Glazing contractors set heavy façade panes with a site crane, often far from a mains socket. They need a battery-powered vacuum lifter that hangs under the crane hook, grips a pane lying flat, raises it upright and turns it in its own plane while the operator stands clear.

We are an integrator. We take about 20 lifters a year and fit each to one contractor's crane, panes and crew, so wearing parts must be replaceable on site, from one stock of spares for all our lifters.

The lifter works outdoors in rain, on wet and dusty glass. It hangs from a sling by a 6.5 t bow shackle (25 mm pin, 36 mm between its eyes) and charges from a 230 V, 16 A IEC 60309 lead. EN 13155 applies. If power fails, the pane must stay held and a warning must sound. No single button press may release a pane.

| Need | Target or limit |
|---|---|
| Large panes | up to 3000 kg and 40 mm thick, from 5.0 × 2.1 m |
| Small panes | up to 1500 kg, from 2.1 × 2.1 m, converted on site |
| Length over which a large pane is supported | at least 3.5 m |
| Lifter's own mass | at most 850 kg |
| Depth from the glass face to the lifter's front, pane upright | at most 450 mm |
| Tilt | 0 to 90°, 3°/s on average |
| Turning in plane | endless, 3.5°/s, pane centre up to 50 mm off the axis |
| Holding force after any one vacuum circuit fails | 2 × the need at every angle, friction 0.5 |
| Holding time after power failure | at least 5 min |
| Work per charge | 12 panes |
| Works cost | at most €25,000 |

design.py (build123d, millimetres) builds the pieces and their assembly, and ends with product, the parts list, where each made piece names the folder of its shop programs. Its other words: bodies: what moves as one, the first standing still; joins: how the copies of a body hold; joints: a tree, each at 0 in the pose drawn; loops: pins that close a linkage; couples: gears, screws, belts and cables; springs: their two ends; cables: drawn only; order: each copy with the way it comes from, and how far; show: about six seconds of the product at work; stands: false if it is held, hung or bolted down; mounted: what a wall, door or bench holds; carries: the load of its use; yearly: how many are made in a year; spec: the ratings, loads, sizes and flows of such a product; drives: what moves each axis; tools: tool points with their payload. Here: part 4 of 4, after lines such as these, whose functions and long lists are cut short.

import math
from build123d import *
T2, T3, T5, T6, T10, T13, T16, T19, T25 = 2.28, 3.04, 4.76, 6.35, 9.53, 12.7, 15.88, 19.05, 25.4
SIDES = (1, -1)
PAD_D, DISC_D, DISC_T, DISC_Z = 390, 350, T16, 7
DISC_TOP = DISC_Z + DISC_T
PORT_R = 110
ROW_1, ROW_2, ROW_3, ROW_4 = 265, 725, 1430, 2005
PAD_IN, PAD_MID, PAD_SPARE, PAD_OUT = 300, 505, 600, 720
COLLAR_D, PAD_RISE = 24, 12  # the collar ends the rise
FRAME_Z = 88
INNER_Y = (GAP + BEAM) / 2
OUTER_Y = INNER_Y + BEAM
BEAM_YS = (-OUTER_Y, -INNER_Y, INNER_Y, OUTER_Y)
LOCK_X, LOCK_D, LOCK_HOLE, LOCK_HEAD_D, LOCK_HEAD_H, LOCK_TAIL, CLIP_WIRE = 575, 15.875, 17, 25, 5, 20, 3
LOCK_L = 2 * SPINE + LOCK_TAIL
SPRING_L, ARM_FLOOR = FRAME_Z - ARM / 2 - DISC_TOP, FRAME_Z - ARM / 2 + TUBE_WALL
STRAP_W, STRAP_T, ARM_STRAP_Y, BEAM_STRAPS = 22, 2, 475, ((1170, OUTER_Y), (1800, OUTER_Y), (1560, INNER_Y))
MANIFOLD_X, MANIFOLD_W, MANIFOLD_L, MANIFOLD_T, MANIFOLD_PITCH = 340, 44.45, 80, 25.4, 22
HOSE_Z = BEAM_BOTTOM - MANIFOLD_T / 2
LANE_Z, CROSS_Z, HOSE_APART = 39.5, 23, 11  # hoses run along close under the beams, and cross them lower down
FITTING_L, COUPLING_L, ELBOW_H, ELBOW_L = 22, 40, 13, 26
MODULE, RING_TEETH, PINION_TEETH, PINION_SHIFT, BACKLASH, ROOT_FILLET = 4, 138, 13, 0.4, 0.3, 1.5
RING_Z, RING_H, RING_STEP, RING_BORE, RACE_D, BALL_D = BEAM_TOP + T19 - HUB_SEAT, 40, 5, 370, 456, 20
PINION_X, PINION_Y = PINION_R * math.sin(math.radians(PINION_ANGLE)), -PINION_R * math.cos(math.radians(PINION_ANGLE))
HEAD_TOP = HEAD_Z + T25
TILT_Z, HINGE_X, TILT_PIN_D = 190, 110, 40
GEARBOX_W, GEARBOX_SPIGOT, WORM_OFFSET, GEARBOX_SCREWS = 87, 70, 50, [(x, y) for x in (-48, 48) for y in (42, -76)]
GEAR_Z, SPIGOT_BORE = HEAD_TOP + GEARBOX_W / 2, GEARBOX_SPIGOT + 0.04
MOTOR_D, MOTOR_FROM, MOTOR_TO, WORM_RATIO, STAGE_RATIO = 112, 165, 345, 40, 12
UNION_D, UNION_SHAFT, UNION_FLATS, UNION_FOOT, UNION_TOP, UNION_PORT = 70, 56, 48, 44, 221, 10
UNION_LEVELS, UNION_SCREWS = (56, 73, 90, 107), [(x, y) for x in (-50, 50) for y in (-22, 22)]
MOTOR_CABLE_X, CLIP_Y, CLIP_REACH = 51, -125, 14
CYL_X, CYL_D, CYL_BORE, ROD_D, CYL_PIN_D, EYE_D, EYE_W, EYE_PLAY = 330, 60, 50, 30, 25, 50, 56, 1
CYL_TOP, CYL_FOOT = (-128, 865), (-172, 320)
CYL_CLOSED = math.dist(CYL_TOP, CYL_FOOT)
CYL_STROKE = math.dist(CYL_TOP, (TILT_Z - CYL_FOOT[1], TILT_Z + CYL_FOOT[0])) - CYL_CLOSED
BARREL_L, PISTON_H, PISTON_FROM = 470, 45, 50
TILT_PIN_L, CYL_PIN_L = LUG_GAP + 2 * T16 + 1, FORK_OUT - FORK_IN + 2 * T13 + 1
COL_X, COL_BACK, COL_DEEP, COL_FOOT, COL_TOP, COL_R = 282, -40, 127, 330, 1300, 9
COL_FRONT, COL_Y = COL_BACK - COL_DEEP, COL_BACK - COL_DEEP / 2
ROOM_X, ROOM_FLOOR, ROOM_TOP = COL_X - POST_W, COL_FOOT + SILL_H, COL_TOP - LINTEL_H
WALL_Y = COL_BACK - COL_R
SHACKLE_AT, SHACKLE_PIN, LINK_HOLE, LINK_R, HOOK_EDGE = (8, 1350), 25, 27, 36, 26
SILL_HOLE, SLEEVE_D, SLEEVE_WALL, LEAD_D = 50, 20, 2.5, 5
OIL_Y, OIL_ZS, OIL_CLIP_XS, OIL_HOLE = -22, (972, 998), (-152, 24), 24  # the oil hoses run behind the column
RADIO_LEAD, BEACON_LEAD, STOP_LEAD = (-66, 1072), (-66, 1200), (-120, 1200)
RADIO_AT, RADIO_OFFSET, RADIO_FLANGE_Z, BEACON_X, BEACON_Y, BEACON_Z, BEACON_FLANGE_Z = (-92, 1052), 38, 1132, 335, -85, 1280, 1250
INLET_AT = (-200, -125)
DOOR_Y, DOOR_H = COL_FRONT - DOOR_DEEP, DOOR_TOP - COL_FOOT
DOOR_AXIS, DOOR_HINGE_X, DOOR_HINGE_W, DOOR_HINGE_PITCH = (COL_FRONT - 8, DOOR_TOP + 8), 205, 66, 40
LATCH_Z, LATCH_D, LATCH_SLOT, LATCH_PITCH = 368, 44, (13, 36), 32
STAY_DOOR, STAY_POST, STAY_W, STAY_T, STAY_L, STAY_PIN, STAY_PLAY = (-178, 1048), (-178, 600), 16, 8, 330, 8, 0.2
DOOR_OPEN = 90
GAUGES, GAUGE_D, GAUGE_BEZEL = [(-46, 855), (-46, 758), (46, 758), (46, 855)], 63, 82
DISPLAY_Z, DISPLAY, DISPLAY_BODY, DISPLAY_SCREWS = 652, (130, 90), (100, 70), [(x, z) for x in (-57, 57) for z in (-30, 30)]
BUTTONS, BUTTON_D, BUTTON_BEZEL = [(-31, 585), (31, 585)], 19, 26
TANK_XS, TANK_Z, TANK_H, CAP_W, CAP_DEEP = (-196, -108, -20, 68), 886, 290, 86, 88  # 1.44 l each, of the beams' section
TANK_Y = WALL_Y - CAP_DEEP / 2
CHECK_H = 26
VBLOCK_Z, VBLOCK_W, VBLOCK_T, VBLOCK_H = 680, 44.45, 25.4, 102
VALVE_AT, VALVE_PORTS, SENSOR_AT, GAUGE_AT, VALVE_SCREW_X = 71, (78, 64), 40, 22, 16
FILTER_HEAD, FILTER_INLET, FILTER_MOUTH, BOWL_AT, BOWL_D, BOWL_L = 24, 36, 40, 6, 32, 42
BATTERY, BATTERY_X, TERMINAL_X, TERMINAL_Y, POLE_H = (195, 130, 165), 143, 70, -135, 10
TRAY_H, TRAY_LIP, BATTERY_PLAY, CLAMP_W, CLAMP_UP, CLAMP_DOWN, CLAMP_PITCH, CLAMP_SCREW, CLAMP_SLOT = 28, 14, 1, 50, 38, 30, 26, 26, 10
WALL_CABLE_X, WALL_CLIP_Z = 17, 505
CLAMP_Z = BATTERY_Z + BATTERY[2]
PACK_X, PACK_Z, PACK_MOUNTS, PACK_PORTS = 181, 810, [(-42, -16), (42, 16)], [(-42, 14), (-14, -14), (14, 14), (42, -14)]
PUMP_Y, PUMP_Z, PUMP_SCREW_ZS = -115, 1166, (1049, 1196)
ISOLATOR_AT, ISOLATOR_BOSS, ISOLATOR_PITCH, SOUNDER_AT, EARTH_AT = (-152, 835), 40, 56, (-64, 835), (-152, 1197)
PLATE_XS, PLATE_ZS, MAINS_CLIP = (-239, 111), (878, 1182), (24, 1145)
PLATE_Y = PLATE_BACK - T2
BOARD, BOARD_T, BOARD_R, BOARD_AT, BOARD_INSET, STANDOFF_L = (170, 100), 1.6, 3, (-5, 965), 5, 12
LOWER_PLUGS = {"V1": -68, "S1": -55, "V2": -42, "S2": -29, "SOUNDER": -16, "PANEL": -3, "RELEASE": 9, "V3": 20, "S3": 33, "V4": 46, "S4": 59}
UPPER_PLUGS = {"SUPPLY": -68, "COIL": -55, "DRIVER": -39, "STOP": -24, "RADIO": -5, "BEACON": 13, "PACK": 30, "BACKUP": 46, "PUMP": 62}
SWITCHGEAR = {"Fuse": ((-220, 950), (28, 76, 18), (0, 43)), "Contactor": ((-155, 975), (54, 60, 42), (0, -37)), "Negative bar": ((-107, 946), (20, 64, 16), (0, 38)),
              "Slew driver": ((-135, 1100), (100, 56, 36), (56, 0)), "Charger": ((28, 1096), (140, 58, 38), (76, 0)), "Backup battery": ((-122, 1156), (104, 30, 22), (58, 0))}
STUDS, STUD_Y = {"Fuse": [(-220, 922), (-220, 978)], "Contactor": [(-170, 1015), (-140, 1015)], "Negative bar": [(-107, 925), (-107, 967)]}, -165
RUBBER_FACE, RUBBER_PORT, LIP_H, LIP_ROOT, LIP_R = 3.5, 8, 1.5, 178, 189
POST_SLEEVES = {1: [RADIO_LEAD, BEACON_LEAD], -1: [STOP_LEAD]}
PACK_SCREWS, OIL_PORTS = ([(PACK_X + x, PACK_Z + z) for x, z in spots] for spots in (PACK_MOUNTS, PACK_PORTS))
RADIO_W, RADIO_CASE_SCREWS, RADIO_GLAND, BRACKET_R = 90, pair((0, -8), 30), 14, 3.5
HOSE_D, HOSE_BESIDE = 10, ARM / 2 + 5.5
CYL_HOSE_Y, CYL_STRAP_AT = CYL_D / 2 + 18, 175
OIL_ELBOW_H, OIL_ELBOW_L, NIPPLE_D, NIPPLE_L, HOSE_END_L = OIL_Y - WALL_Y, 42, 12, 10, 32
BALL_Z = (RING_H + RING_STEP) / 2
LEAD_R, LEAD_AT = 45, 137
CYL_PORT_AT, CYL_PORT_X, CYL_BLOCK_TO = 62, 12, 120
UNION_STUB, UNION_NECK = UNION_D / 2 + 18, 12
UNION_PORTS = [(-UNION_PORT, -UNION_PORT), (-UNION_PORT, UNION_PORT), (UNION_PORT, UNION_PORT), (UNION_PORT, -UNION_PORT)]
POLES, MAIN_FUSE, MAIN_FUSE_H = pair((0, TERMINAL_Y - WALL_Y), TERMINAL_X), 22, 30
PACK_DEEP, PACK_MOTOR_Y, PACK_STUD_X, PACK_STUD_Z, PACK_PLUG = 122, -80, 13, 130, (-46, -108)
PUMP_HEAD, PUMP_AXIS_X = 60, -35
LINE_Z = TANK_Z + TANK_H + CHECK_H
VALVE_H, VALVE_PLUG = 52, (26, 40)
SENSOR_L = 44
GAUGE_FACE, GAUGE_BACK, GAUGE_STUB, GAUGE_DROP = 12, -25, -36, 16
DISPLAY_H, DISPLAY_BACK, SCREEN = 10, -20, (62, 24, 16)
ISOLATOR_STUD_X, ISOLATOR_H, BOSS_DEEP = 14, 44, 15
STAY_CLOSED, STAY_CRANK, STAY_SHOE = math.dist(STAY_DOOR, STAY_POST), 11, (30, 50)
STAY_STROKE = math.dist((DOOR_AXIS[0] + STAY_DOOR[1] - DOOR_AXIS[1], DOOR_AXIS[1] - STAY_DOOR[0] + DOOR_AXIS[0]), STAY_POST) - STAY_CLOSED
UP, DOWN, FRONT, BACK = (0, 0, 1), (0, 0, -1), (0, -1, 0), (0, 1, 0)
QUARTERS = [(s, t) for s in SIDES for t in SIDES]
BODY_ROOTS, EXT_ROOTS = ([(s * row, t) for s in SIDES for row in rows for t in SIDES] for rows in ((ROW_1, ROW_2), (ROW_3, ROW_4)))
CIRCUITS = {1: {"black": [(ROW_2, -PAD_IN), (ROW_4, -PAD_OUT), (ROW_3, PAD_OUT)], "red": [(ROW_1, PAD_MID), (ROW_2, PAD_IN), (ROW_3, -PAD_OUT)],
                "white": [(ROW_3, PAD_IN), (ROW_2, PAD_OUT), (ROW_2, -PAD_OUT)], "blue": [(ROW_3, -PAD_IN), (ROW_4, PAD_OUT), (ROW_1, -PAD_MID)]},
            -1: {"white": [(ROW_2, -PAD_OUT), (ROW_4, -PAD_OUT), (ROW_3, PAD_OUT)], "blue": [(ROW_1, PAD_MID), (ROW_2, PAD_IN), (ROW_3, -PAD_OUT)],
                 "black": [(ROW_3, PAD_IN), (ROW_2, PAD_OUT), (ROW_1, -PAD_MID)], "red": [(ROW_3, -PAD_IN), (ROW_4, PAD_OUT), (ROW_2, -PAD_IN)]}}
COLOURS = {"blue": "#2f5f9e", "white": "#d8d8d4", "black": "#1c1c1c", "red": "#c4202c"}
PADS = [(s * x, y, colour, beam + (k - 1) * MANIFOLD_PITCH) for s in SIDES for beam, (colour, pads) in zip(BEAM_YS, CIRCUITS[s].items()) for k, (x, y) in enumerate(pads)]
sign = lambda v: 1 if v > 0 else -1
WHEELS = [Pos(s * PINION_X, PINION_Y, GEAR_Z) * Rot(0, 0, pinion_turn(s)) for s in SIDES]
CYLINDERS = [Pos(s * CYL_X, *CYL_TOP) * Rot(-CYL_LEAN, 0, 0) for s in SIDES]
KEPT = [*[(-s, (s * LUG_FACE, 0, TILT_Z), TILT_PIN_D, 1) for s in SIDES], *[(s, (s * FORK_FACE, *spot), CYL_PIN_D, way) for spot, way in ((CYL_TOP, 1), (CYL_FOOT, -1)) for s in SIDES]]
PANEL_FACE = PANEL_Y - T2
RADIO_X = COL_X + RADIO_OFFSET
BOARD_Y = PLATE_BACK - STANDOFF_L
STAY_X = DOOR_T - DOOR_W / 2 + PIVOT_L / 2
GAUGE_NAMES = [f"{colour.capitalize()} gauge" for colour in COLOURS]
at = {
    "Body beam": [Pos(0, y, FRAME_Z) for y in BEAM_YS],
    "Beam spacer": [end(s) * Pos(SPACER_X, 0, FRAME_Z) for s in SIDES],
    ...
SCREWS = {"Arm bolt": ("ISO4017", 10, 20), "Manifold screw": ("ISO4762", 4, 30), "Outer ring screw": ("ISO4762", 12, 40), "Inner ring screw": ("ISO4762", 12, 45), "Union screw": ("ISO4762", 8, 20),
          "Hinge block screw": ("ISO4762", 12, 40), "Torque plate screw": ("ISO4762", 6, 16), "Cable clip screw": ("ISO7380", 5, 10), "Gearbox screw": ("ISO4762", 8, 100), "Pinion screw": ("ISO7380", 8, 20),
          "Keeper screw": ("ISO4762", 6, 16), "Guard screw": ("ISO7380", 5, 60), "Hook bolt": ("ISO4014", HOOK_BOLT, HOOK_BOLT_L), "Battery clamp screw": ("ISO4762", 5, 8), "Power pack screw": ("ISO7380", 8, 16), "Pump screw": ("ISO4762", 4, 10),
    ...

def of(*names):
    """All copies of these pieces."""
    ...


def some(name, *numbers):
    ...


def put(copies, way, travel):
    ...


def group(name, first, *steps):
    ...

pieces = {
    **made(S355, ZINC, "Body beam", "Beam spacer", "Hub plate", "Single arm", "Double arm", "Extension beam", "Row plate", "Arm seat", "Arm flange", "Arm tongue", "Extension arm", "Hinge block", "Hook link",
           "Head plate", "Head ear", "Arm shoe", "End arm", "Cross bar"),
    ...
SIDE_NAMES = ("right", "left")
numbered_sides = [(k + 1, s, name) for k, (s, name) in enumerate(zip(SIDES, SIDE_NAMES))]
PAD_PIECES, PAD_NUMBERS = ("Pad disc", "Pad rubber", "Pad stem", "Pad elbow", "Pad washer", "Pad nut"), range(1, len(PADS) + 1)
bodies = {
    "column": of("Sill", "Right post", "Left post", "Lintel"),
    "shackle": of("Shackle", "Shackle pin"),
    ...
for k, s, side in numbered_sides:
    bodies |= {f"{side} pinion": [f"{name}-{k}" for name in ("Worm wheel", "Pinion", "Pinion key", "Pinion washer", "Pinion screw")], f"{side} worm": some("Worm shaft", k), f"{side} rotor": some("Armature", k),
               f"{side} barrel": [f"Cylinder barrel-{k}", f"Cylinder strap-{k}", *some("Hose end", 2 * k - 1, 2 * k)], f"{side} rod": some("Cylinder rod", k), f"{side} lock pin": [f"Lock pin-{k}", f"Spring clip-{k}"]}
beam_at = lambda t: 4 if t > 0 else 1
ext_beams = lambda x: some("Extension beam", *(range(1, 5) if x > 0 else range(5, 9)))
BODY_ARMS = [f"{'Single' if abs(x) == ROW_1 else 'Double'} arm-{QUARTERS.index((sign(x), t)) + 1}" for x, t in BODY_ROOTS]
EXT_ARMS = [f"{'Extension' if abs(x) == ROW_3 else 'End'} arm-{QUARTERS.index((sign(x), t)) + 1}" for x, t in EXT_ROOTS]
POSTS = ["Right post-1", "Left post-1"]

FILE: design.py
welds = [("Body beam-1", "Body beam-2"), ("Body beam-3", "Body beam-4"), *[(a, b) for a in of("Beam spacer") for b in some("Body beam", 2, 3)], *[("Hub plate-1", b) for b in of("Body beam")],
         *[w for (x, t), shoe, tube in zip(BODY_ROOTS, of("Arm shoe"), BODY_ARMS) for w in ((shoe, f"Body beam-{beam_at(t)}"), (tube, shoe))],
         *[(plate, b) for (x, t), plate in zip(EXT_ROOTS, of("Row plate")) for b in ext_beams(x)], *[(seat, ext_beams(x)[beam_at(t) - 1]) for (x, t), seat in zip(EXT_ROOTS, of("Arm seat"))],
         *[(bar, b) for bar, s in zip(of("Cross bar"), (1, 1, -1, -1)) for b in ext_beams(s)[1:3]], *zip(EXT_ARMS, of("Arm flange")), *zip(of("Arm tongue"), of("Arm flange")), *[(c, "Head plate-1") for c in of("Head ear", "Pinion guard")],
         *[(a, b) for a in of("Sill", "Lintel") for b in POSTS], *[(a, b) for a in of("Back wall", "Door rim") for b in POSTS + of("Sill", "Lintel")], *[(c, "Sill-1") for c in of("Tilt lug", "Battery tray")],
         ("Stay lug-1", "Left post-1"), *zip(of("Rest horn"), POSTS), *zip(of("Inner cheek"), POSTS), *zip(of("Cheek web"), of("Inner cheek")), *zip(of("Outer cheek"), of("Cheek web")),
         *[(c, "Lintel-1") for c in of("Hook cheek", "Hook rib")], *zip(of("Hook rib"), of("Hook cheek")), *[(cap, f"Tank tube-{k // 2 + 1}") for k, cap in enumerate(of("Tank cap"))]]
STRAPPED = [*zip(of("Arm strap"), of("Double arm", "Extension arm", "End arm")), *zip(of("Beam strap"), [ext_beams(s)[BEAM_YS.index(t * y)] for x, y in BEAM_STRAPS for s, t in QUARTERS]),
            *zip(of("Cylinder strap"), of("Cylinder barrel"))]
presses = [*[(bush, f"Hinge block-{k // 2 + 1}") for k, bush in enumerate(of("Tilt bush"))], *[(c, "Electrics plate-1") for c in of("Standoff", "Switchgear nut", "Mains clip nut")], *[(c, "Door-1") for c in of("Latch nut")],
           *[(c, "Back wall-1") for c in of("Wall nut")], *[(c, "Instrument panel-1") for c in of("Display nut")],
           *zip(of("Gauge dial"), of(*GAUGE_NAMES))]  # dials and screen come fixed in their bought units
snaps = [*zip(of("Post sleeve"), [post for s, post in zip(SIDES, POSTS) for _ in POST_SLEEVES[s]]), ("Sill sleeve-1", "Sill-1"), ("Lintel sleeve-1", "Lintel-1")]
rests = zip(of("Battery"), of("Battery tray"))  # each is also shut in by its tray's rim and by its clamp, which is set down onto it
joins = [[a, b, how] for how, pairs in (("weld", welds), ("press", presses), ("snap", snaps), ("rests", rests), ("tie", STRAPPED), ("overmould", zip(of("Pad rubber"), of("Pad disc"))), ("clamp", zip(of("Spring clip"), of("Lock pin"))),
                                                 ("glue", [("Screen-1", "Display-1"), ("Door seal-1", "Door-1"), ("Window gasket-1", "Door-1"),
                                                           *[(c, f"Cross bar-{k // 2 + 1}") for k, c in enumerate(of("Hose grommet"))]])) for a, b in pairs]

X, Z = [1, 0, 0], [0, 0, 1]
RAM_WAY = [0, (CYL_FOOT[0] - CYL_TOP[0]) / CYL_CLOSED, (CYL_FOOT[1] - CYL_TOP[1]) / CYL_CLOSED]
# The pistons end the tilt: both rod eyes are set and locked so that they do so with the frame upright. The stay ends the door. The crane's pull holds the shackle up.
joints = [{"name": "tilt", "type": "hinge", "on": "column", "moves": "head", "at": [0, 0, TILT_Z], "axis": X, "range": [0, 90]},
          {"name": "slew", "type": "hinge", "on": "head", "moves": "frame", "at": [0, 0, RING_Z + BALL_Z], "axis": Z},
          {"name": "shackle", "type": "hinge", "on": "column", "moves": "shackle", "at": [0, *SHACKLE_AT], "axis": X, "slack": True, "holds_by": "load"},
          {"name": "door", "type": "hinge", "on": "column", "moves": "door", "at": [0, *DOOR_AXIS], "axis": [-1, 0, 0], "range": [0, DOOR_OPEN], "after": {"latch": 90}, "holds_by": ["Stay slider-1", "Stay channel-1"]},
          {"name": "latch", "type": "hinge", "on": "door", "moves": "latch", "at": [0, DOOR_Y, LATCH_Z], "axis": [0, 1, 0], "range": [0, 90]},
          {"name": "stay", "type": "hinge", "on": "door", "moves": "stay", "at": [STAY_X, *STAY_DOOR], "axis": X},
          {"name": "stay slider", "type": "slide", "on": "stay", "moves": "stay slider", "at": [STAY_X, *STAY_DOOR], "axis": [0, 0, -1], "range": [0, STAY_STROKE]}]
# A pad rises until its collar meets the arm; its washer hangs on the die spring, whose give under load is left out of the range
joints += [{"name": f"pad {k}", "type": "slide", "on": "frame", "moves": f"pad {k}", "at": [x, y, FRAME_Z], "axis": Z, "range": [0, PAD_RISE]} for k, (x, y, *_) in enumerate(PADS, 1)]
springs = [{"copy": f"Pad spring-{k}", "from": ["frame", [x, y, DISC_TOP + SPRING_L]], "to": [f"pad {k}", [x, y, DISC_TOP]]} for k, (x, y, *_) in enumerate(PADS, 1)]
loops, couples = [{"between": ["stay slider", "column"], "at": [STAY_X + STAY_CRANK, *STAY_POST], "axis": X}], []
for k, s, side in numbered_sides:
    worm_at = [s * PINION_X, PINION_Y - WORM_OFFSET, GEAR_Z]
    joints += [{"name": f"{side} pinion", "type": "hinge", "on": "head", "moves": f"{side} pinion", "at": [s * PINION_X, PINION_Y, GEAR_Z], "axis": Z},
               {"name": f"{side} worm", "type": "hinge", "on": "head", "moves": f"{side} worm", "at": worm_at, "axis": X},
               {"name": f"{side} rotor", "type": "hinge", "on": "head", "moves": f"{side} rotor", "at": worm_at, "axis": X},
               {"name": f"{side} barrel", "type": "hinge", "on": "column", "moves": f"{side} barrel", "at": [s * CYL_X, *CYL_TOP], "axis": X},
               {"name": f"{side} rod", "type": "slide", "on": f"{side} barrel", "moves": f"{side} rod", "at": [s * CYL_X, *CYL_TOP], "axis": RAM_WAY, "range": [0, CYL_STROKE]},
               {"name": f"{side} lock pin", "type": "hinge", "on": "frame", "moves": f"{side} lock pin", "at": [s * LOCK_X, 0, FRAME_Z], "axis": [0, 1, 0], "slack": True}]
    loops += [{"between": [f"{side} rod", "head"], "at": [s * CYL_X, *CYL_FOOT], "axis": X}]
    couples += [{"follows": f"{side} pinion", "drive": "slew", "ratio": -RING_TEETH / PINION_TEETH, "between": [f"Pinion-{k}", "Ring gear-1"]},
                {"follows": f"{side} worm", "drive": f"{side} pinion", "ratio": WORM_RATIO, "between": [f"Worm shaft-{k}", f"Worm wheel-{k}"], "unit": True},
                {"follows": f"{side} rotor", "drive": f"{side} worm", "ratio": STAGE_RATIO, "between": [f"Armature-{k}", f"Worm shaft-{k}"], "unit": True}]


# ---- Order of assembly

RIGHT, LEFT = (1, 0, 0), (-1, 0, 0)
way_of = lambda place: tuple(round(v, 6) for v in Plane(place).z_dir)


def driven(name, *numbers, travel=None):
    """Steps that bring screws, fittings and pins in along their own axes; those that point one way go together."""
    ways = {}
    for k in numbers or range(1, len(at[name]) + 1):
        ways.setdefault(way_of(at[name][k - 1]), []).append(f"{name}-{k}")
    return [put(copies, way, travel or (SCREWS[name][2] + 4 if name in SCREWS else 16)) for way, copies in ways.items()]


def keepers(*numbers):
    return [*(put(some("Pin keeper", k), (0, 0, KEPT[k - 1][3]), 12) for k in numbers), *driven("Keeper screw", *(2 * k - j for k in numbers for j in (1, 0)))]


order = [
    group("spine", ["Body beam-2"], put(of("Beam spacer"), BACK, 100), put(["Body beam-3"], BACK, 100), put(["Body beam-4"], BACK, 100), put(["Body beam-1"], FRONT, 100), put(["Hub plate-1"], UP, 50)),
    # The ring's seat is milled on the welded spine, before the arms make it too wide for the table
    group("body frame", ["@spine"], *(put([c for c, (x, u) in zip(copies, BODY_ROOTS) if u == t], (0, t, 0), 120) for copies in (of("Arm shoe"), BODY_ARMS) for t in SIDES)),
    {"put": ["@body frame"]},
    put(of("Ring gear", "Inner ring"), UP, 80), *driven("Outer ring screw"),
    *(group(f"{side} hinge block", some("Hinge block", k), *driven("Tilt bush", 2 * k - 1, 2 * k, travel=25), *driven("Grease nipple", k)) for k, s, side in numbered_sides),
    *(group(f"{side} drive", [f"{name}-{k}" for name in ("Gearbox", "Worm wheel", "Worm shaft", "Planet stage", "Slew motor", "Armature", "Slew brake")],
            *driven("Brush cap", 2 * k - 1, 2 * k), put(some("Pinion key", k), tuple(Plane(WHEELS[k - 1]).x_dir), 15)) for k, s, side in numbered_sides),
    group("head weldment", ["Head plate-1"], put(of("Head ear"), UP, 50), put(of("Pinion guard"), DOWN, 50)),
    group("head", ["@head weldment"], *(put([f"@{side} {what}"], UP, 150) for what in ("hinge block", "drive") for side in SIDE_NAMES), *driven("Hinge block screw"), *driven("Gearbox screw"),
          put(of("Pinion"), DOWN, 70), put(of("Pinion washer"), DOWN, 20), *driven("Pinion screw"), put(of("Guard floor"), DOWN, 20), *driven("Guard screw"),
          put(of("Cable clip"), UP, 30), *driven("Cable clip screw")),
    put(["@head"], UP, 120), *driven("Inner ring screw"), *driven("Blanking screw"),  # the pilot and the gearboxes' spigots give both pinions their backlash
    group("sill weldment", ["Sill-1"], put(of("Tilt lug"), DOWN, 80)),  # its four eyes are bored in line, and the lugs' backs milled in the same set-up, before the posts go on
    group("column weldment", ["@sill weldment"], put(of("Battery tray"), UP, 50), put(POSTS[:1], RIGHT, 50), put(POSTS[1:], LEFT, 50), put(["Lintel-1"], UP, 100), put(["Back wall-1"], BACK, 50),
          *(put(some(name, k), (s, 0, 0), 60) for name in ("Rest horn", "Inner cheek", "Cheek web", "Outer cheek") for k, s, side in numbered_sides), put(of("Hook cheek"), UP, 80), put(of("Hook rib"), UP, 80),
          put(["Stay lug-1"], FRONT, 30), put(["Door rim-1"], FRONT, 50)),
    *(group(f"tank weldment {k}", some("Tank tube", k), put(some("Tank cap", 2 * k - 1), DOWN, 30), put(some("Tank cap", 2 * k), UP, 30)) for k in range(1, 5)),
    *(group(f"tank {k}", [f"@tank weldment {k}"], *driven("Tank fitting", k), put([of("End check valve", "Check valve")[k - 1]], UP, 20)) for k in range(1, 5)),
    *(group(f"valve station {k}", some("Valve block", k), *driven("Block fitting", k), *driven("Vacuum filter", k), *driven("Gauge fitting", k), *driven("Vacuum sensor", k), *driven("Grip valve", k),
            *driven("Valve screw", 2 * k - 1, 2 * k)) for k in range(1, 5)),
    group("pump", ["Vacuum pump-1"], *driven("Pump fitting")),
    group("electrics", ["Electrics plate-1"], put(of("Standoff", "Switchgear nut", "Mains clip nut"), BACK, 20), put(["Controller board-1"], FRONT, 30), *driven("Board screw"), put(of(*SWITCHGEAR), FRONT, 50), *driven("Switchgear screw"),
          put(["Mains clip-1"], FRONT, 30), *driven("Mains clip screw")),
    group("instruments", ["Instrument panel-1"], *driven("Display nut"), *(put([gauge + "-1", dial], FRONT, 60) for gauge, dial in zip(GAUGE_NAMES, of("Gauge dial"))), *driven("Gauge nut", travel=50), put(of("Display", "Screen"), FRONT, 40),
          *driven("Display screw"), *driven("Push button", travel=40), *driven("Button nut", travel=35)),
    group("radio", ["Radio bracket-1"], put(of("Receiver", "Receiver lid"), RIGHT, 30), *driven("Receiver screw")),
    group("beacon", ["Beacon bracket-1"], put(of("Beacon base", "Beacon lens"), UP, 30), *driven("Beacon screw")),
    group("column", ["@column weldment"], *driven("Wall nut"), *driven("Post sleeve", travel=45), *driven("Sill sleeve", travel=85), *driven("Lintel sleeve", travel=90), *driven("Vent"), *driven("Vent nut"),
          put(["@pump"], FRONT, 150), *driven("Pump screw"), put(["Power pack-1"], FRONT, 180), *driven("Power pack screw"), *driven("Hose elbow"), put(["Isolator-1"], FRONT, 160), *driven("Isolator screw"),
          put(["Sounder-1"], FRONT, 150), *driven("Sounder nut"), *driven("Earth screw"), put(["Earth washer-1"], FRONT, 150), put(["Earth lug-1"], FRONT, 150), *driven("Earth nut"),
          *driven("Wall clip", travel=150), *driven("Wall clip screw"),
          *(put([f"@{what} {k}"], FRONT, 160) for what in ("valve station", "tank") for k in range(1, 5)), *driven("Valve block screw"), *driven("Tank screw"),
          put(["@electrics"], FRONT, 80), *driven("Electrics plate screw"), put(of("Panel pillar"), FRONT, 160), *driven("Pillar screw"),
          put(["@instruments"], FRONT, 70), *driven("Panel screw"),
          {"put": of("Battery"), "path": [[0, 0, TRAY_LIP], [0, -200, 0]]}, put(of("Battery clamp"), FRONT, 180), *driven("Battery clamp screw"), {"put": ["Main fuse-1"], "path": [[0, 0, 10], [0, -100, 0]]},
          put(["@radio"], RIGHT, 60), put(["@beacon"], RIGHT, 60), *driven("Bracket screw"), put(of("Stop box", "Stop button"), LEFT, 60), *driven("Stop box screw"),
          put(of("Mains inlet", "Inlet cap"), UP, 60), *driven("Inlet screw")),
    put(["@column"], UP, 250),
    *({"put": some("Tilt pin", k), "path": [[-s * (TILT_PIN_L + 3), 0, 0], [0, 0, 120], [0, 100, 0]]} for k, s, side in numbered_sides), *keepers(1, 2),
    *({"put": [f"Cylinder barrel-{k}", f"Cylinder rod-{k}"], "path": [[0, -60, 0], [0, 0, 30], [0, -300, 0]]} for k, s, side in numbered_sides),
    *driven("Cylinder pin", travel=CYL_PIN_L + 5), *keepers(3, 4, 5, 6), *driven("Hose end", travel=12),
    put(of("Union housing", "Union shaft"), DOWN, 220), *driven("Union screw"), put(["Torque plate-1"], UP, 60), *driven("Torque plate screw"),
    *(group(f"manifold {k}", some("Manifold", k), *driven("Manifold plug", k), *driven("Manifold inlet", k), *driven("Pad coupling", 3 * k - 2, 3 * k - 1, 3 * k)) for k in range(1, 9)),
    *(put([f"@manifold {k}"], DOWN, 50) for k in range(1, 9)), *driven("Manifold screw"),
    *(group(f"{side} extension", some("Row plate", 4 * k - 2), put(ext_beams(s), UP, 100), put(some("Row plate", 4 * k), DOWN, 50), put(some("Row plate", 4 * k - 3, 4 * k - 1), UP, 50),
            *driven("Arm seat", *range(4 * k - 3, 4 * k + 1)), put(some("Cross bar", 2 * k - 1, 2 * k), DOWN, 40)) for k, s, side in numbered_sides),
    *(put([f"@{side} extension"], (s, 0, 0), 400) for k, s, side in numbered_sides), put(of("Lock pin"), FRONT, LOCK_L + 20), put(of("Spring clip"), UP, 60), *driven("Hose grommet"),
    *(group(f"arm {k + 1}", some("Arm flange", k + 1), put([EXT_ARMS[k]], (0, t, 0), 50), put(some("Arm tongue", k + 1), UP, 30)) for k, (x, t) in enumerate(EXT_ROOTS)),
    *(put([f"@arm {k + 1}"], (0, t, 0), 150) for k, (x, t) in enumerate(EXT_ROOTS)), *driven("Arm bolt"),
    *(group(f"pad {k}", some("Pad disc", k), put(some("Pad rubber", k), DOWN, 40), *driven("Pad elbow", k), *driven("Pad stem", k, travel=20), *driven("Pad spring", k, travel=110)) for k in PAD_NUMBERS),
    *(put([f"@pad {k}"], DOWN, 110) for k in PAD_NUMBERS), *driven("Load spring", travel=70), *driven("Pad washer", travel=40), *driven("Pad nut", travel=30),  # the nuts level the pads
    {"put": of("Arm strap", "Beam strap", "Cylinder strap"), "in_place": "tied"},
    group("door", ["Door-1"], *driven("Latch nut"), put(of("Door seal", "Window gasket"), BACK, 40), *(put([f"Fixed leaf-{k}", f"Door leaf-{k}"], UP, 60) for k in (1, 2)), *driven("Door leaf screw"), *driven("Door leaf nut")),
    group("stay", of("Stay channel", "Stay slider"), *driven("Stay pivot")), put(["@stay"], FRONT, 40), *driven("Stay screw", 2),
    put(["@door"], FRONT, 80), *driven("Fixed leaf screw"), *driven("Stay screw", 1),
    {**put(of("Latch housing", "Latch spindle"), FRONT, 60), "turn": {"at": [0, DOOR_Y, LATCH_Z], "axis": [0, 1, 0], "angle": 90}}, *driven("Latch screw"),
    put(["Hook link-1"], UP, 100), *driven("Hook bolt"), *driven("Hook nut", travel=40), put(["Shackle-1"], UP, 80), *driven("Shackle pin", travel=90),
]


# ---- Hoses and cables

def run(body, points, r):
    """A way through the points with each corner rounded: the ends of its straights, with their directions."""
    points = [Vector(p) for p in points]
    ways = [(b - a).normalized() for a, b in zip(points, points[1:])]
    needs = [0, *(r * math.tan(math.radians(a.get_angle(b)) / 2) for a, b in zip(ways, ways[1:])), 0]
    spare = [max((b - a).length - m - n, 0) / 3 for a, b, m, n in zip(points, points[1:], needs, needs[1:])]
    marks = [(points[0], ways[0])]
    for k, (p, a, b) in enumerate(zip(points[1:], ways, ways[1:])):
        back = needs[k + 1] + min(spare[k], spare[k + 1], max(r / 2 - needs[k + 1], 0))
        marks += [(p - a * back, a), (p + b * back, b)]
    marks.append((points[-1], ways[-1]))
    marks = [m for k, m in enumerate(marks) if k in (0, len(marks) - 1) or (m[0] - marks[k - 1][0]).length > 1 and (m[0] - points[-1]).length > 1]
    return [[body, [round(v, 1) for v in p], [round(v, 3) for v in way]] for p, way in marks]


def cable(d, tint, *runs):
    return {"d": d, "finish": f"{tint} plastic", "through": [mark for body, points in runs for mark in run(body, points, 3.2 * d)]}


def inside(d, tint, *points):
    return cable(d, tint, ("column", points))


PAD_HOSE_FROM, PAD_BERTH, BODY_TRACKS = MANIFOLD_X + MANIFOLD_W + COUPLING_L, PAD_D / 2 + 20, {PAD_MID: 466, PAD_IN: 490, PAD_OUT: 514}


def pad_hose(k, x, y, colour, outlet):
    """It keeps out from between the discs and the beams: the body's hoses cross inboard of the second row, the extensions' run on under the inner beams."""
    s, t, u, elbow = sign(x), sign(y), sign(outlet), at["Pad elbow"][k - 1]
    mouth, lead = ((elbow * Pos(ELBOW_L + more, 0, ELBOW_H)).position for more in (0, 55))
    row, beside, outer, over = abs(x), abs(x) - HOSE_BESIDE, t * OUTER_Y, mouth.Z + PAD_RISE / 2
    along_arm = [(beside, t * (ARM_STRAP_Y - 50), FRAME_Z), (beside, t * (ARM_STRAP_Y + 50), FRAME_Z)]
    if row <= ROW_2:
        track = BODY_TRACKS[abs(y)] + t * HOSE_APART / 2
        way = [(track, outlet, CROSS_Z), (track, t * 240, CROSS_Z)]
        way += {PAD_MID: [(s * mouth.X, t * 350, over)], PAD_IN: [(track, t * 410, over), (s * mouth.X, t * 410, over)], PAD_OUT: [(track + 10, t * 310, 66), *along_arm]}[abs(y)]
    else:
        lane = u * (INNER_Y + HOSE_APART * (1 if abs(outlet) > OUTER_Y - 1 else 0 if abs(outlet) > INNER_Y else -1))
        way = [(PAD_HOSE_FROM + 30, outlet, LANE_Z), (530, outlet, LANE_Z), (630, lane, LANE_Z)]
        if row == ROW_4:
            way += [(1620, lane, LANE_Z), (1740, outer, LANE_Z), (beside, outer, LANE_Z), (beside, t * 270, LANE_Z), *along_arm]
        elif abs(y) == PAD_IN:
            turn = row + PAD_BERTH + 20 + u * t * HOSE_APART / 2
            way += [(turn - 60, lane, LANE_Z), (turn, lane, CROSS_Z), (turn, y, over)]
        else:
            way += [(900, lane, LANE_Z), (960, lane, CROSS_Z), (1070, outer, CROSS_Z), (1130, outer, LANE_Z), (row - PAD_BERTH, outer, LANE_Z), (row - PAD_BERTH, t * 250, LANE_Z), *along_arm]
    points = [(s * px, py, pz) for px, py, pz in [(PAD_HOSE_FROM, outlet, HOSE_Z), *way]]
    if abs(y) == PAD_OUT:
        points += [(x - 125, t * 640, FRAME_Z), (x - 165, t * 770, 70), (x - 125, t * 860, 48), lead] if x == ROW_3 else [lead]
    hose = cable(HOSE_D, COLOURS[colour], ("frame", [*points, mouth]))
    for mark in hose["through"][-3 if abs(y) == PAD_OUT else -1:]:
        mark[0] = f"pad {k}"  # the end rises with the pad
    return hose


def feed_hose(s, beam, colour):
    z, lane = UNION_LEVELS[list(COLOURS).index(colour)], (BEAM_YS.index(beam) - 1.5) * HOSE_APART
    return cable(HOSE_D, COLOURS[colour], ("frame", [(s * UNION_STUB, 0, z), (s * 66, 0, z), (s * 105, lane, z), (s * 170, lane, HOSE_Z), (s * 210, lane, HOSE_Z), (s * 285, beam, HOSE_Z),
                                                     (s * (MANIFOLD_X - FITTING_L), beam, HOSE_Z)]))


def oil_hose(s, k, end_place):
    """k: 0 to the cylinder's inner port, 1 to its outer one."""
    (x, port_z), z, mouth = OIL_PORTS[k if s < 0 else 3 - k], OIL_ZS[k], end_place * Pos(0, 0, HOSE_END_L)
    out, clipped = mouth.position.X, [(OIL_CLIP_XS[1] + 40, WALL_Y + T3 + 11, z), (OIL_CLIP_XS[0] - 40, WALL_Y + T3 + 11, z)] if s < 0 else []
    return cable(HOSE_D, "black", ("column", [(x, OIL_Y, port_z + OIL_ELBOW_L), (x, OIL_Y, z), *clipped, (out, OIL_Y, z), (out, -60, 900)]),
                 (f"{SIDE_NAMES[s < 0]} barrel", [(mouth * Pos(0, 0, 10)).position, mouth.position]))


def motor_cable(s, lane, z, low):
    """Gripped by a clip on the back wall and one on the head, and free between them."""
    x, down, worm_y, over = s * MOTOR_CABLE_X, s * WALL_CABLE_X, PINION_Y - WORM_OFFSET, GEAR_Z + 58
    return cable(10, "black", ("column", [(-185, -165, z), (lane, -179, z), (lane, -179, low), (-185, -127, low), (down, -127, low), (down, -127, 580), (down, WALL_Y - 11, WALL_CLIP_Z + 30),
                                          (down, WALL_Y - 11, WALL_CLIP_Z - 25), (down, COL_Y, ROOM_FLOOR + 14), (down, COL_Y, COL_FOOT - 2)]),
                 ("head", [(x, 0, HEAD_TOP + 45), (x, 0, HEAD_TOP + 11), (x, -215, HEAD_TOP + 11), (s * 70, worm_y + 30, over - 25), (s * 100, worm_y, over), (s * (PINION_X + 85), worm_y, over),
                           (s * (PINION_X + 120), worm_y, GEAR_Z + LEAD_R), (s * (PINION_X + LEAD_AT), worm_y, GEAR_Z + LEAD_R)]))


PLUG_Y, BLOCK_MID, BLOCK_FACE = BOARD_Y - BOARD_T - 3.5, WALL_Y - VBLOCK_T / 2, WALL_Y - VBLOCK_T
lower = lambda name, z: [(BOARD_AT[0] + LOWER_PLUGS[name], PLUG_Y, h) for h in (BOARD_AT[1] - BOARD[1] / 2, z)]
upper = lambda name, z, dx=0: [(BOARD_AT[0] + UPPER_PLUGS[name] + dx, PLUG_Y, h) for h in (BOARD_AT[1] + BOARD[1] / 2, z)]
stud = lambda name, k, dz, y=STUD_Y: (STUDS[name][k][0], y, STUDS[name][k][1] + dz)
terminal = lambda s, t, z: (s * BATTERY_X + t * TERMINAL_X, TERMINAL_Y, z)
pack_stud = lambda s, z: (PACK_X + 10 + s * PACK_STUD_X, -177, z)
POLE_Z, PACK_STUD_TOP, BUTTON_BACK, RED = CLAMP_Z + POLE_H, PACK_Z + PACK_STUD_Z + 6, PANEL_FACE + 28, COLOURS["red"]

# Rails:
#   24 V battery: two 12 V 35 Ah blocks in series, 100 A fuse on the plus pole, isolator; 16 mm2 cables.
#   Charging: the charger (230 V, earthed at the back wall) feeds the plus pole 5 A through a 10 A fuse of its own, so the lifter charges switched off.
#   24 V motion: from the contactor, 100 A, to the power pack (50 A) and the slew driver (2 x 15 A at its current limit). The two axes are worked one at a time.
#   24 V control: from the 15 A fuse to the board's plug SUPPLY; there it parts into pump (7.5 A fuse), stop chain (5 A fuse) and warning (1 A fuse).
#   Warning: from its fuse or, when that fails, from the 18 V backup battery (plug BACKUP), 0.3 A. It feeds sounder, beacon and the 5 V converter (0.5 A) of controller, sensors and display.
# Loads and inputs:
#   slew motors and their brakes: slew driver, one four-core cable each through the tilt joint; the driver takes speed and direction from plug DRIVER.
#   power pack: start relay and both valve coils (0.7 A each) from plug PACK. Vacuum pump (3 A): plug PUMP. Sensors (5 V): S1 to S4.
#   contactor coil (0.25 A): plug COIL, in series with the stop button (STOP) and the receiver's stop relay (RADIO), so either cuts both drives; the vacuum stays on.
#   grip valves (0.25 A, venting when powered): V1 to V4, behind the stop chain and the release relay. Only both buttons in series (RELEASE) or both release relays of the receiver pull that in.
#   beacon: BEACON. Sounder: SOUNDER; it sounds unless the controller silences it. Display: PANEL. There are no encoders and no fans.
cables = [
    *(pad_hose(k, *pad) for k, pad in enumerate(PADS, 1)),
    *(feed_hose(s, beam, colour) for s in SIDES for beam, colour in zip(BEAM_YS, CIRCUITS[s])),
    *(oil_hose(SIDES[n // 2], n % 2, place) for n, place in enumerate(at["Hose end"])),

    *(cable(HOSE_D, "black", (f"{side} barrel", [(p * Pos(0, CYL_HOSE_Y, z)).position for z in (-CYL_BLOCK_TO, 72 - BARREL_L)])) for side, p in zip(SIDE_NAMES, CYLINDERS)),
    motor_cable(1, -222, 1090, 640), motor_cable(-1, -233, 1110, 629),
    *(inside(HOSE_D, "black", (a + ELBOW_L, TANK_Y, LINE_Z), (b - ELBOW_L, TANK_Y, LINE_Z)) for a, b in zip(TANK_XS, TANK_XS[1:])),
    inside(HOSE_D, "black", (TANK_XS[-1] + ELBOW_L, TANK_Y, LINE_Z), (112, TANK_Y, LINE_Z), (144, TANK_Y, PUMP_Z), (ROOM_X - PUMP_HEAD - FITTING_L, TANK_Y, PUMP_Z)),
    inside(8, "black", terminal(-1, -1, POLE_Z), terminal(-1, -1, 660), (-205, -168, 730), stud("Negative bar", 0, -60), stud("Negative bar", 0, -6)),
    inside(8, RED, terminal(-1, 1, POLE_Z), terminal(-1, 1, 614), (0, -142, 614), terminal(1, -1, 614), terminal(1, -1, POLE_Z)),
    inside(8, RED, (BATTERY_X + TERMINAL_X - MAIN_FUSE / 2, TERMINAL_Y, 607), (175, TERMINAL_Y, 607), (110, -158, 606), (-166, -158, 606), (-166, -102, 780), (-166, -102, ISOLATOR_AT[1] - 6)),
    inside(8, RED, (-138, WALL_Y - ISOLATOR_H - 16, ISOLATOR_AT[1]), (-138, -155, ISOLATOR_AT[1]), stud("Fuse", 0, -70), stud("Fuse", 0, -6)),
    inside(8, RED, (-216, STUD_Y, 926), (-202, STUD_Y, 940), (-202, STUD_Y, 1015), (-176, STUD_Y, 1015)),
    inside(8, RED, stud("Contactor", 1, 6), stud("Contactor", 1, 35), (-60, -177, 1050), pack_stud(1, 1050), pack_stud(1, PACK_STUD_TOP)),
    inside(8, "black", stud("Negative bar", 1, 6), stud("Negative bar", 1, 71), (-40, -177, 1038), pack_stud(-1, 1038), pack_stud(-1, PACK_STUD_TOP)),
    inside(8, RED, stud("Contactor", 1, 6), stud("Contactor", 1, 57)), inside(8, "black", stud("Negative bar", 1, 6), stud("Negative bar", 1, 105)),
    inside(4, RED, stud("Fuse", 1, 6), stud("Fuse", 1, 56), *upper("SUPPLY", 1034, -2)[::-1]), inside(4, "black", stud("Negative bar", 1, 6), stud("Negative bar", 1, 64), *upper("SUPPLY", 1031, 2)[::-1]),
    inside(4, RED, (BATTERY_X + TERMINAL_X - MAIN_FUSE / 2, TERMINAL_Y - MAIN_FUSE, 607), (170, TERMINAL_Y - MAIN_FUSE, 607), (116, -170.5, 620), (116, -170.5, 1112), (98, -170.5, 1112)),
    inside(4, "black", stud("Negative bar", 1, 6), stud("Negative bar", 1, 80), (-8, STUD_Y, 1047), (-8, STUD_Y, 1067)),
    inside(10, "black", (INLET_AT[0], INLET_AT[1] - 1.5, COL_TOP), (INLET_AT[0], INLET_AT[1] - 1.5, 1189), (-120, PLATE_Y - 11, 1189), *((MAINS_CLIP[0] - CLIP_REACH, PLATE_Y - 11, z) for z in (1189, 1125))),
    inside(3, "#7fae2a", (INLET_AT[0], INLET_AT[1] + 5.5, COL_TOP), (INLET_AT[0], INLET_AT[1] + 5.5, 1205), (EARTH_AT[0], -115, EARTH_AT[1] - 8.5), (EARTH_AT[0], WALL_Y - 1.7, EARTH_AT[1] - 8.5)),
    inside(4, "grey", *upper("COIL", 1030), (-120, -146, 1030), (-132, -146, 1005)),
    inside(4, "grey", *upper("DRIVER", 1040), (-68, PLUG_Y, 1062), (-68, PLUG_Y, 1116), (-85, PLUG_Y, 1116)),
    inside(LEAD_D, "grey", *upper("STOP", 1040), (-56, PLUG_Y, 1062), (-56, -163, 1180), (-205, -163, 1180), (-222, *STOP_LEAD), (-COL_X, *STOP_LEAD)),
    inside(LEAD_D, "black", *upper("RADIO", 1036), (40, -166, 1027), (150, -166, 1027), (188, RADIO_LEAD[0], 1035), (218, *RADIO_LEAD), (RADIO_X - RADIO_GLAND, *RADIO_LEAD)),
    inside(LEAD_D, "black", *upper("BEACON", 1042), (124, -160, 1042), (124, -160, BEACON_LEAD[1]), (185, *BEACON_LEAD), (305, *BEACON_LEAD), (BEACON_X, BEACON_Y, BEACON_LEAD[1]), (BEACON_X, BEACON_Y, BEACON_Z)),
    inside(3, "grey", upper("BACKUP", BOARD_AT[1] + BOARD[1] / 2 - 10)[1], upper("BACKUP", 1058)[1], (-62, -160, 1058), (-62, -160, 1146), (-70, -157, 1156)),
    inside(5, "grey", *upper("PACK", 1036), (PACK_X + PACK_PLUG[0], WALL_Y + PACK_PLUG[1], 1036), (PACK_X + PACK_PLUG[0], WALL_Y + PACK_PLUG[1], PACK_Z + 72)),
    inside(5, "grey", *upper("PUMP", 1052), (125, -148, 1052), (150, PUMP_Y, 1075), (ROOM_X + PUMP_AXIS_X - 29, PUMP_Y, 1075)),
    inside(4, "grey", *lower("SOUNDER", 876), (SOUNDER_AT[0], -125, SOUNDER_AT[1]), (SOUNDER_AT[0], WALL_Y - 30, SOUNDER_AT[1])),
    inside(5, "grey", *lower("PANEL", 880), (-2, -141, 850), (-2, -141, DISPLAY_Z + 20), (-2, PANEL_FACE - DISPLAY_BACK, DISPLAY_Z + 20)),
    inside(3, "grey", *lower("RELEASE", 880), (4, -141, 850), (4, -141, 690), (BUTTONS[1][0], -147.5, 640), *((BUTTONS[1][0], y, BUTTONS[1][1] + 4) for y in (-147.5, BUTTON_BACK))),
    inside(3, "grey", *[(x, y, z - 4) for s, (x, z) in zip(SIDES, BUTTONS) for y in (BUTTON_BACK, -145)[::s]]),
]
for k, (x, tint, (gx, gz), (ux, uy)) in enumerate(zip(TANK_XS, COLOURS.values(), GAUGES, UNION_PORTS), 1):
    hx, hy, stub, tap = 0.65 * ux, COL_Y + 1.2 * uy, PANEL_FACE - GAUGE_STUB, VBLOCK_Z + GAUGE_AT
    slack = [(hx, hy, 540), (hx, hy - 42, 482), (hx, hy, 424)] if uy < 0 else []  # tilting draws the two front hoses 15 mm through the sill's sleeve
    inlet = (x, BLOCK_MID - FILTER_INLET)
    over = [(*inlet, 626), (hx, hy, 590)] if abs(x) < 40 else [(*inlet, 604), (hx, hy, 604)]
    cables += [
        inside(HOSE_D, tint, (x, TANK_Y, TANK_Z - FITTING_L), (x, TANK_Y, TANK_Z - FITTING_L - 15), (x, BLOCK_MID, VBLOCK_Z + VBLOCK_H + FITTING_L + 15), (x, BLOCK_MID, VBLOCK_Z + VBLOCK_H + FITTING_L)),
        cable(HOSE_D, tint, ("column", [(*inlet, VBLOCK_Z - FILTER_MOUTH), *over, *slack, (hx, hy, COL_FOOT - 2)]),
              ("head", [(ux, uy, UNION_TOP + UNION_NECK + 3), (ux, uy, UNION_TOP + UNION_NECK)])),
        inside(6, tint, (gx, stub, gz - GAUGE_DROP), (gx, stub, gz - 42), *([(x, stub, 770)] if k == 4 else []), (x, stub, tap), (x, BLOCK_FACE - 18, tap)),
        inside(4, "grey", *lower(f"V{k}", 878), (x, BLOCK_FACE - VALVE_PLUG[1], 845), (x, BLOCK_FACE - VALVE_PLUG[1], VBLOCK_Z + VALVE_AT + VALVE_PLUG[0])),
        inside(4, "grey", *lower(f"S{k}", 880), (x, -136, 845), (x, -136, VBLOCK_Z + SENSOR_AT), (x, BLOCK_FACE - SENSOR_L, VBLOCK_Z + SENSOR_AT)),
    ]

PAYLOAD, VACUUM = 3000, 0.7
inside_of = lambda name, k, *spot: [round(v, 1) for v in (at[name][k] * Pos(*spot)).position]
# One of each kind of passage; the pressure lies that far below the atmosphere
flows = [{"of": "air", "bar": VACUUM, "in": a, "out": b, "bore": bore} for a, b, bore in (
    (inside_of("Pad elbow", 5, ELBOW_L - 2, 0, ELBOW_H), inside_of("Pad rubber", 5, PORT_R, 0, RUBBER_FACE + 2), 6),
    (inside_of("Manifold inlet", 0, 0, 0, FITTING_L - 2), inside_of("Pad coupling", 0, 0, 0, COUPLING_L - 2), 6),
    (inside_of("Vacuum filter", 0, 0, FILTER_INLET, FILTER_MOUTH - 2), inside_of("Block fitting", 0, 0, 0, FITTING_L - 2), 4),
    (inside_of("End check valve", 0, ELBOW_L - 2, 0, CHECK_H), inside_of("Tank fitting", 0, 0, 0, FITTING_L - 2), 6))]
product = {
    "name": "Battery vacuum glass lifter, 3000 kg",
    "yearly": 20,
    "pieces": pieces, "bodies": bodies, "joins": joins, "joints": joints, "loops": loops, "couples": couples, "springs": springs,
    # Tilt: two 50 mm pistons on their shortest lever of 130 mm, at 160 and 200 bar. Slew: two worm boxes of 110 N m, 165 N m at the current limit, through 138 : 13.
    # Each axis has two drives side by side; the right one is named, and the ratings are those of both
    "drives": [{"joint": "tilt", "by": ["Cylinder barrel-1", "Cylinder rod-1"], "rated": 8100, "peak": 10200, "speed": 3, "brake": True},
               {"joint": "slew", "by": ["Slew motor-1", "Armature-1"], "rated": 2200, "peak": 3300, "speed": 3.5, "brake": True}],
    "tools": [{"on": "Hub plate-1", "at": [0, 0, 0], "payload_kg": PAYLOAD}],
    "cables": cables, "order": order,
    "stands": False, "mounted": ["Hook link-1"],  # it hangs from a crane by the shackle in this link and swings freely
    "show": [{"move": {"tilt": 90}, "seconds": 2}, {"move": {"slew": 180}, "seconds": 2.5}, {"move": {"tilt": 0}, "seconds": 1.5}],
    "carries": [{"on": of("Pad disc"), "newtons": round(9.81 * PAYLOAD)}],
    "spec": {"size": [4400, 1830, None], "grams": 703000, "volts": 24, "flows": flows},
}
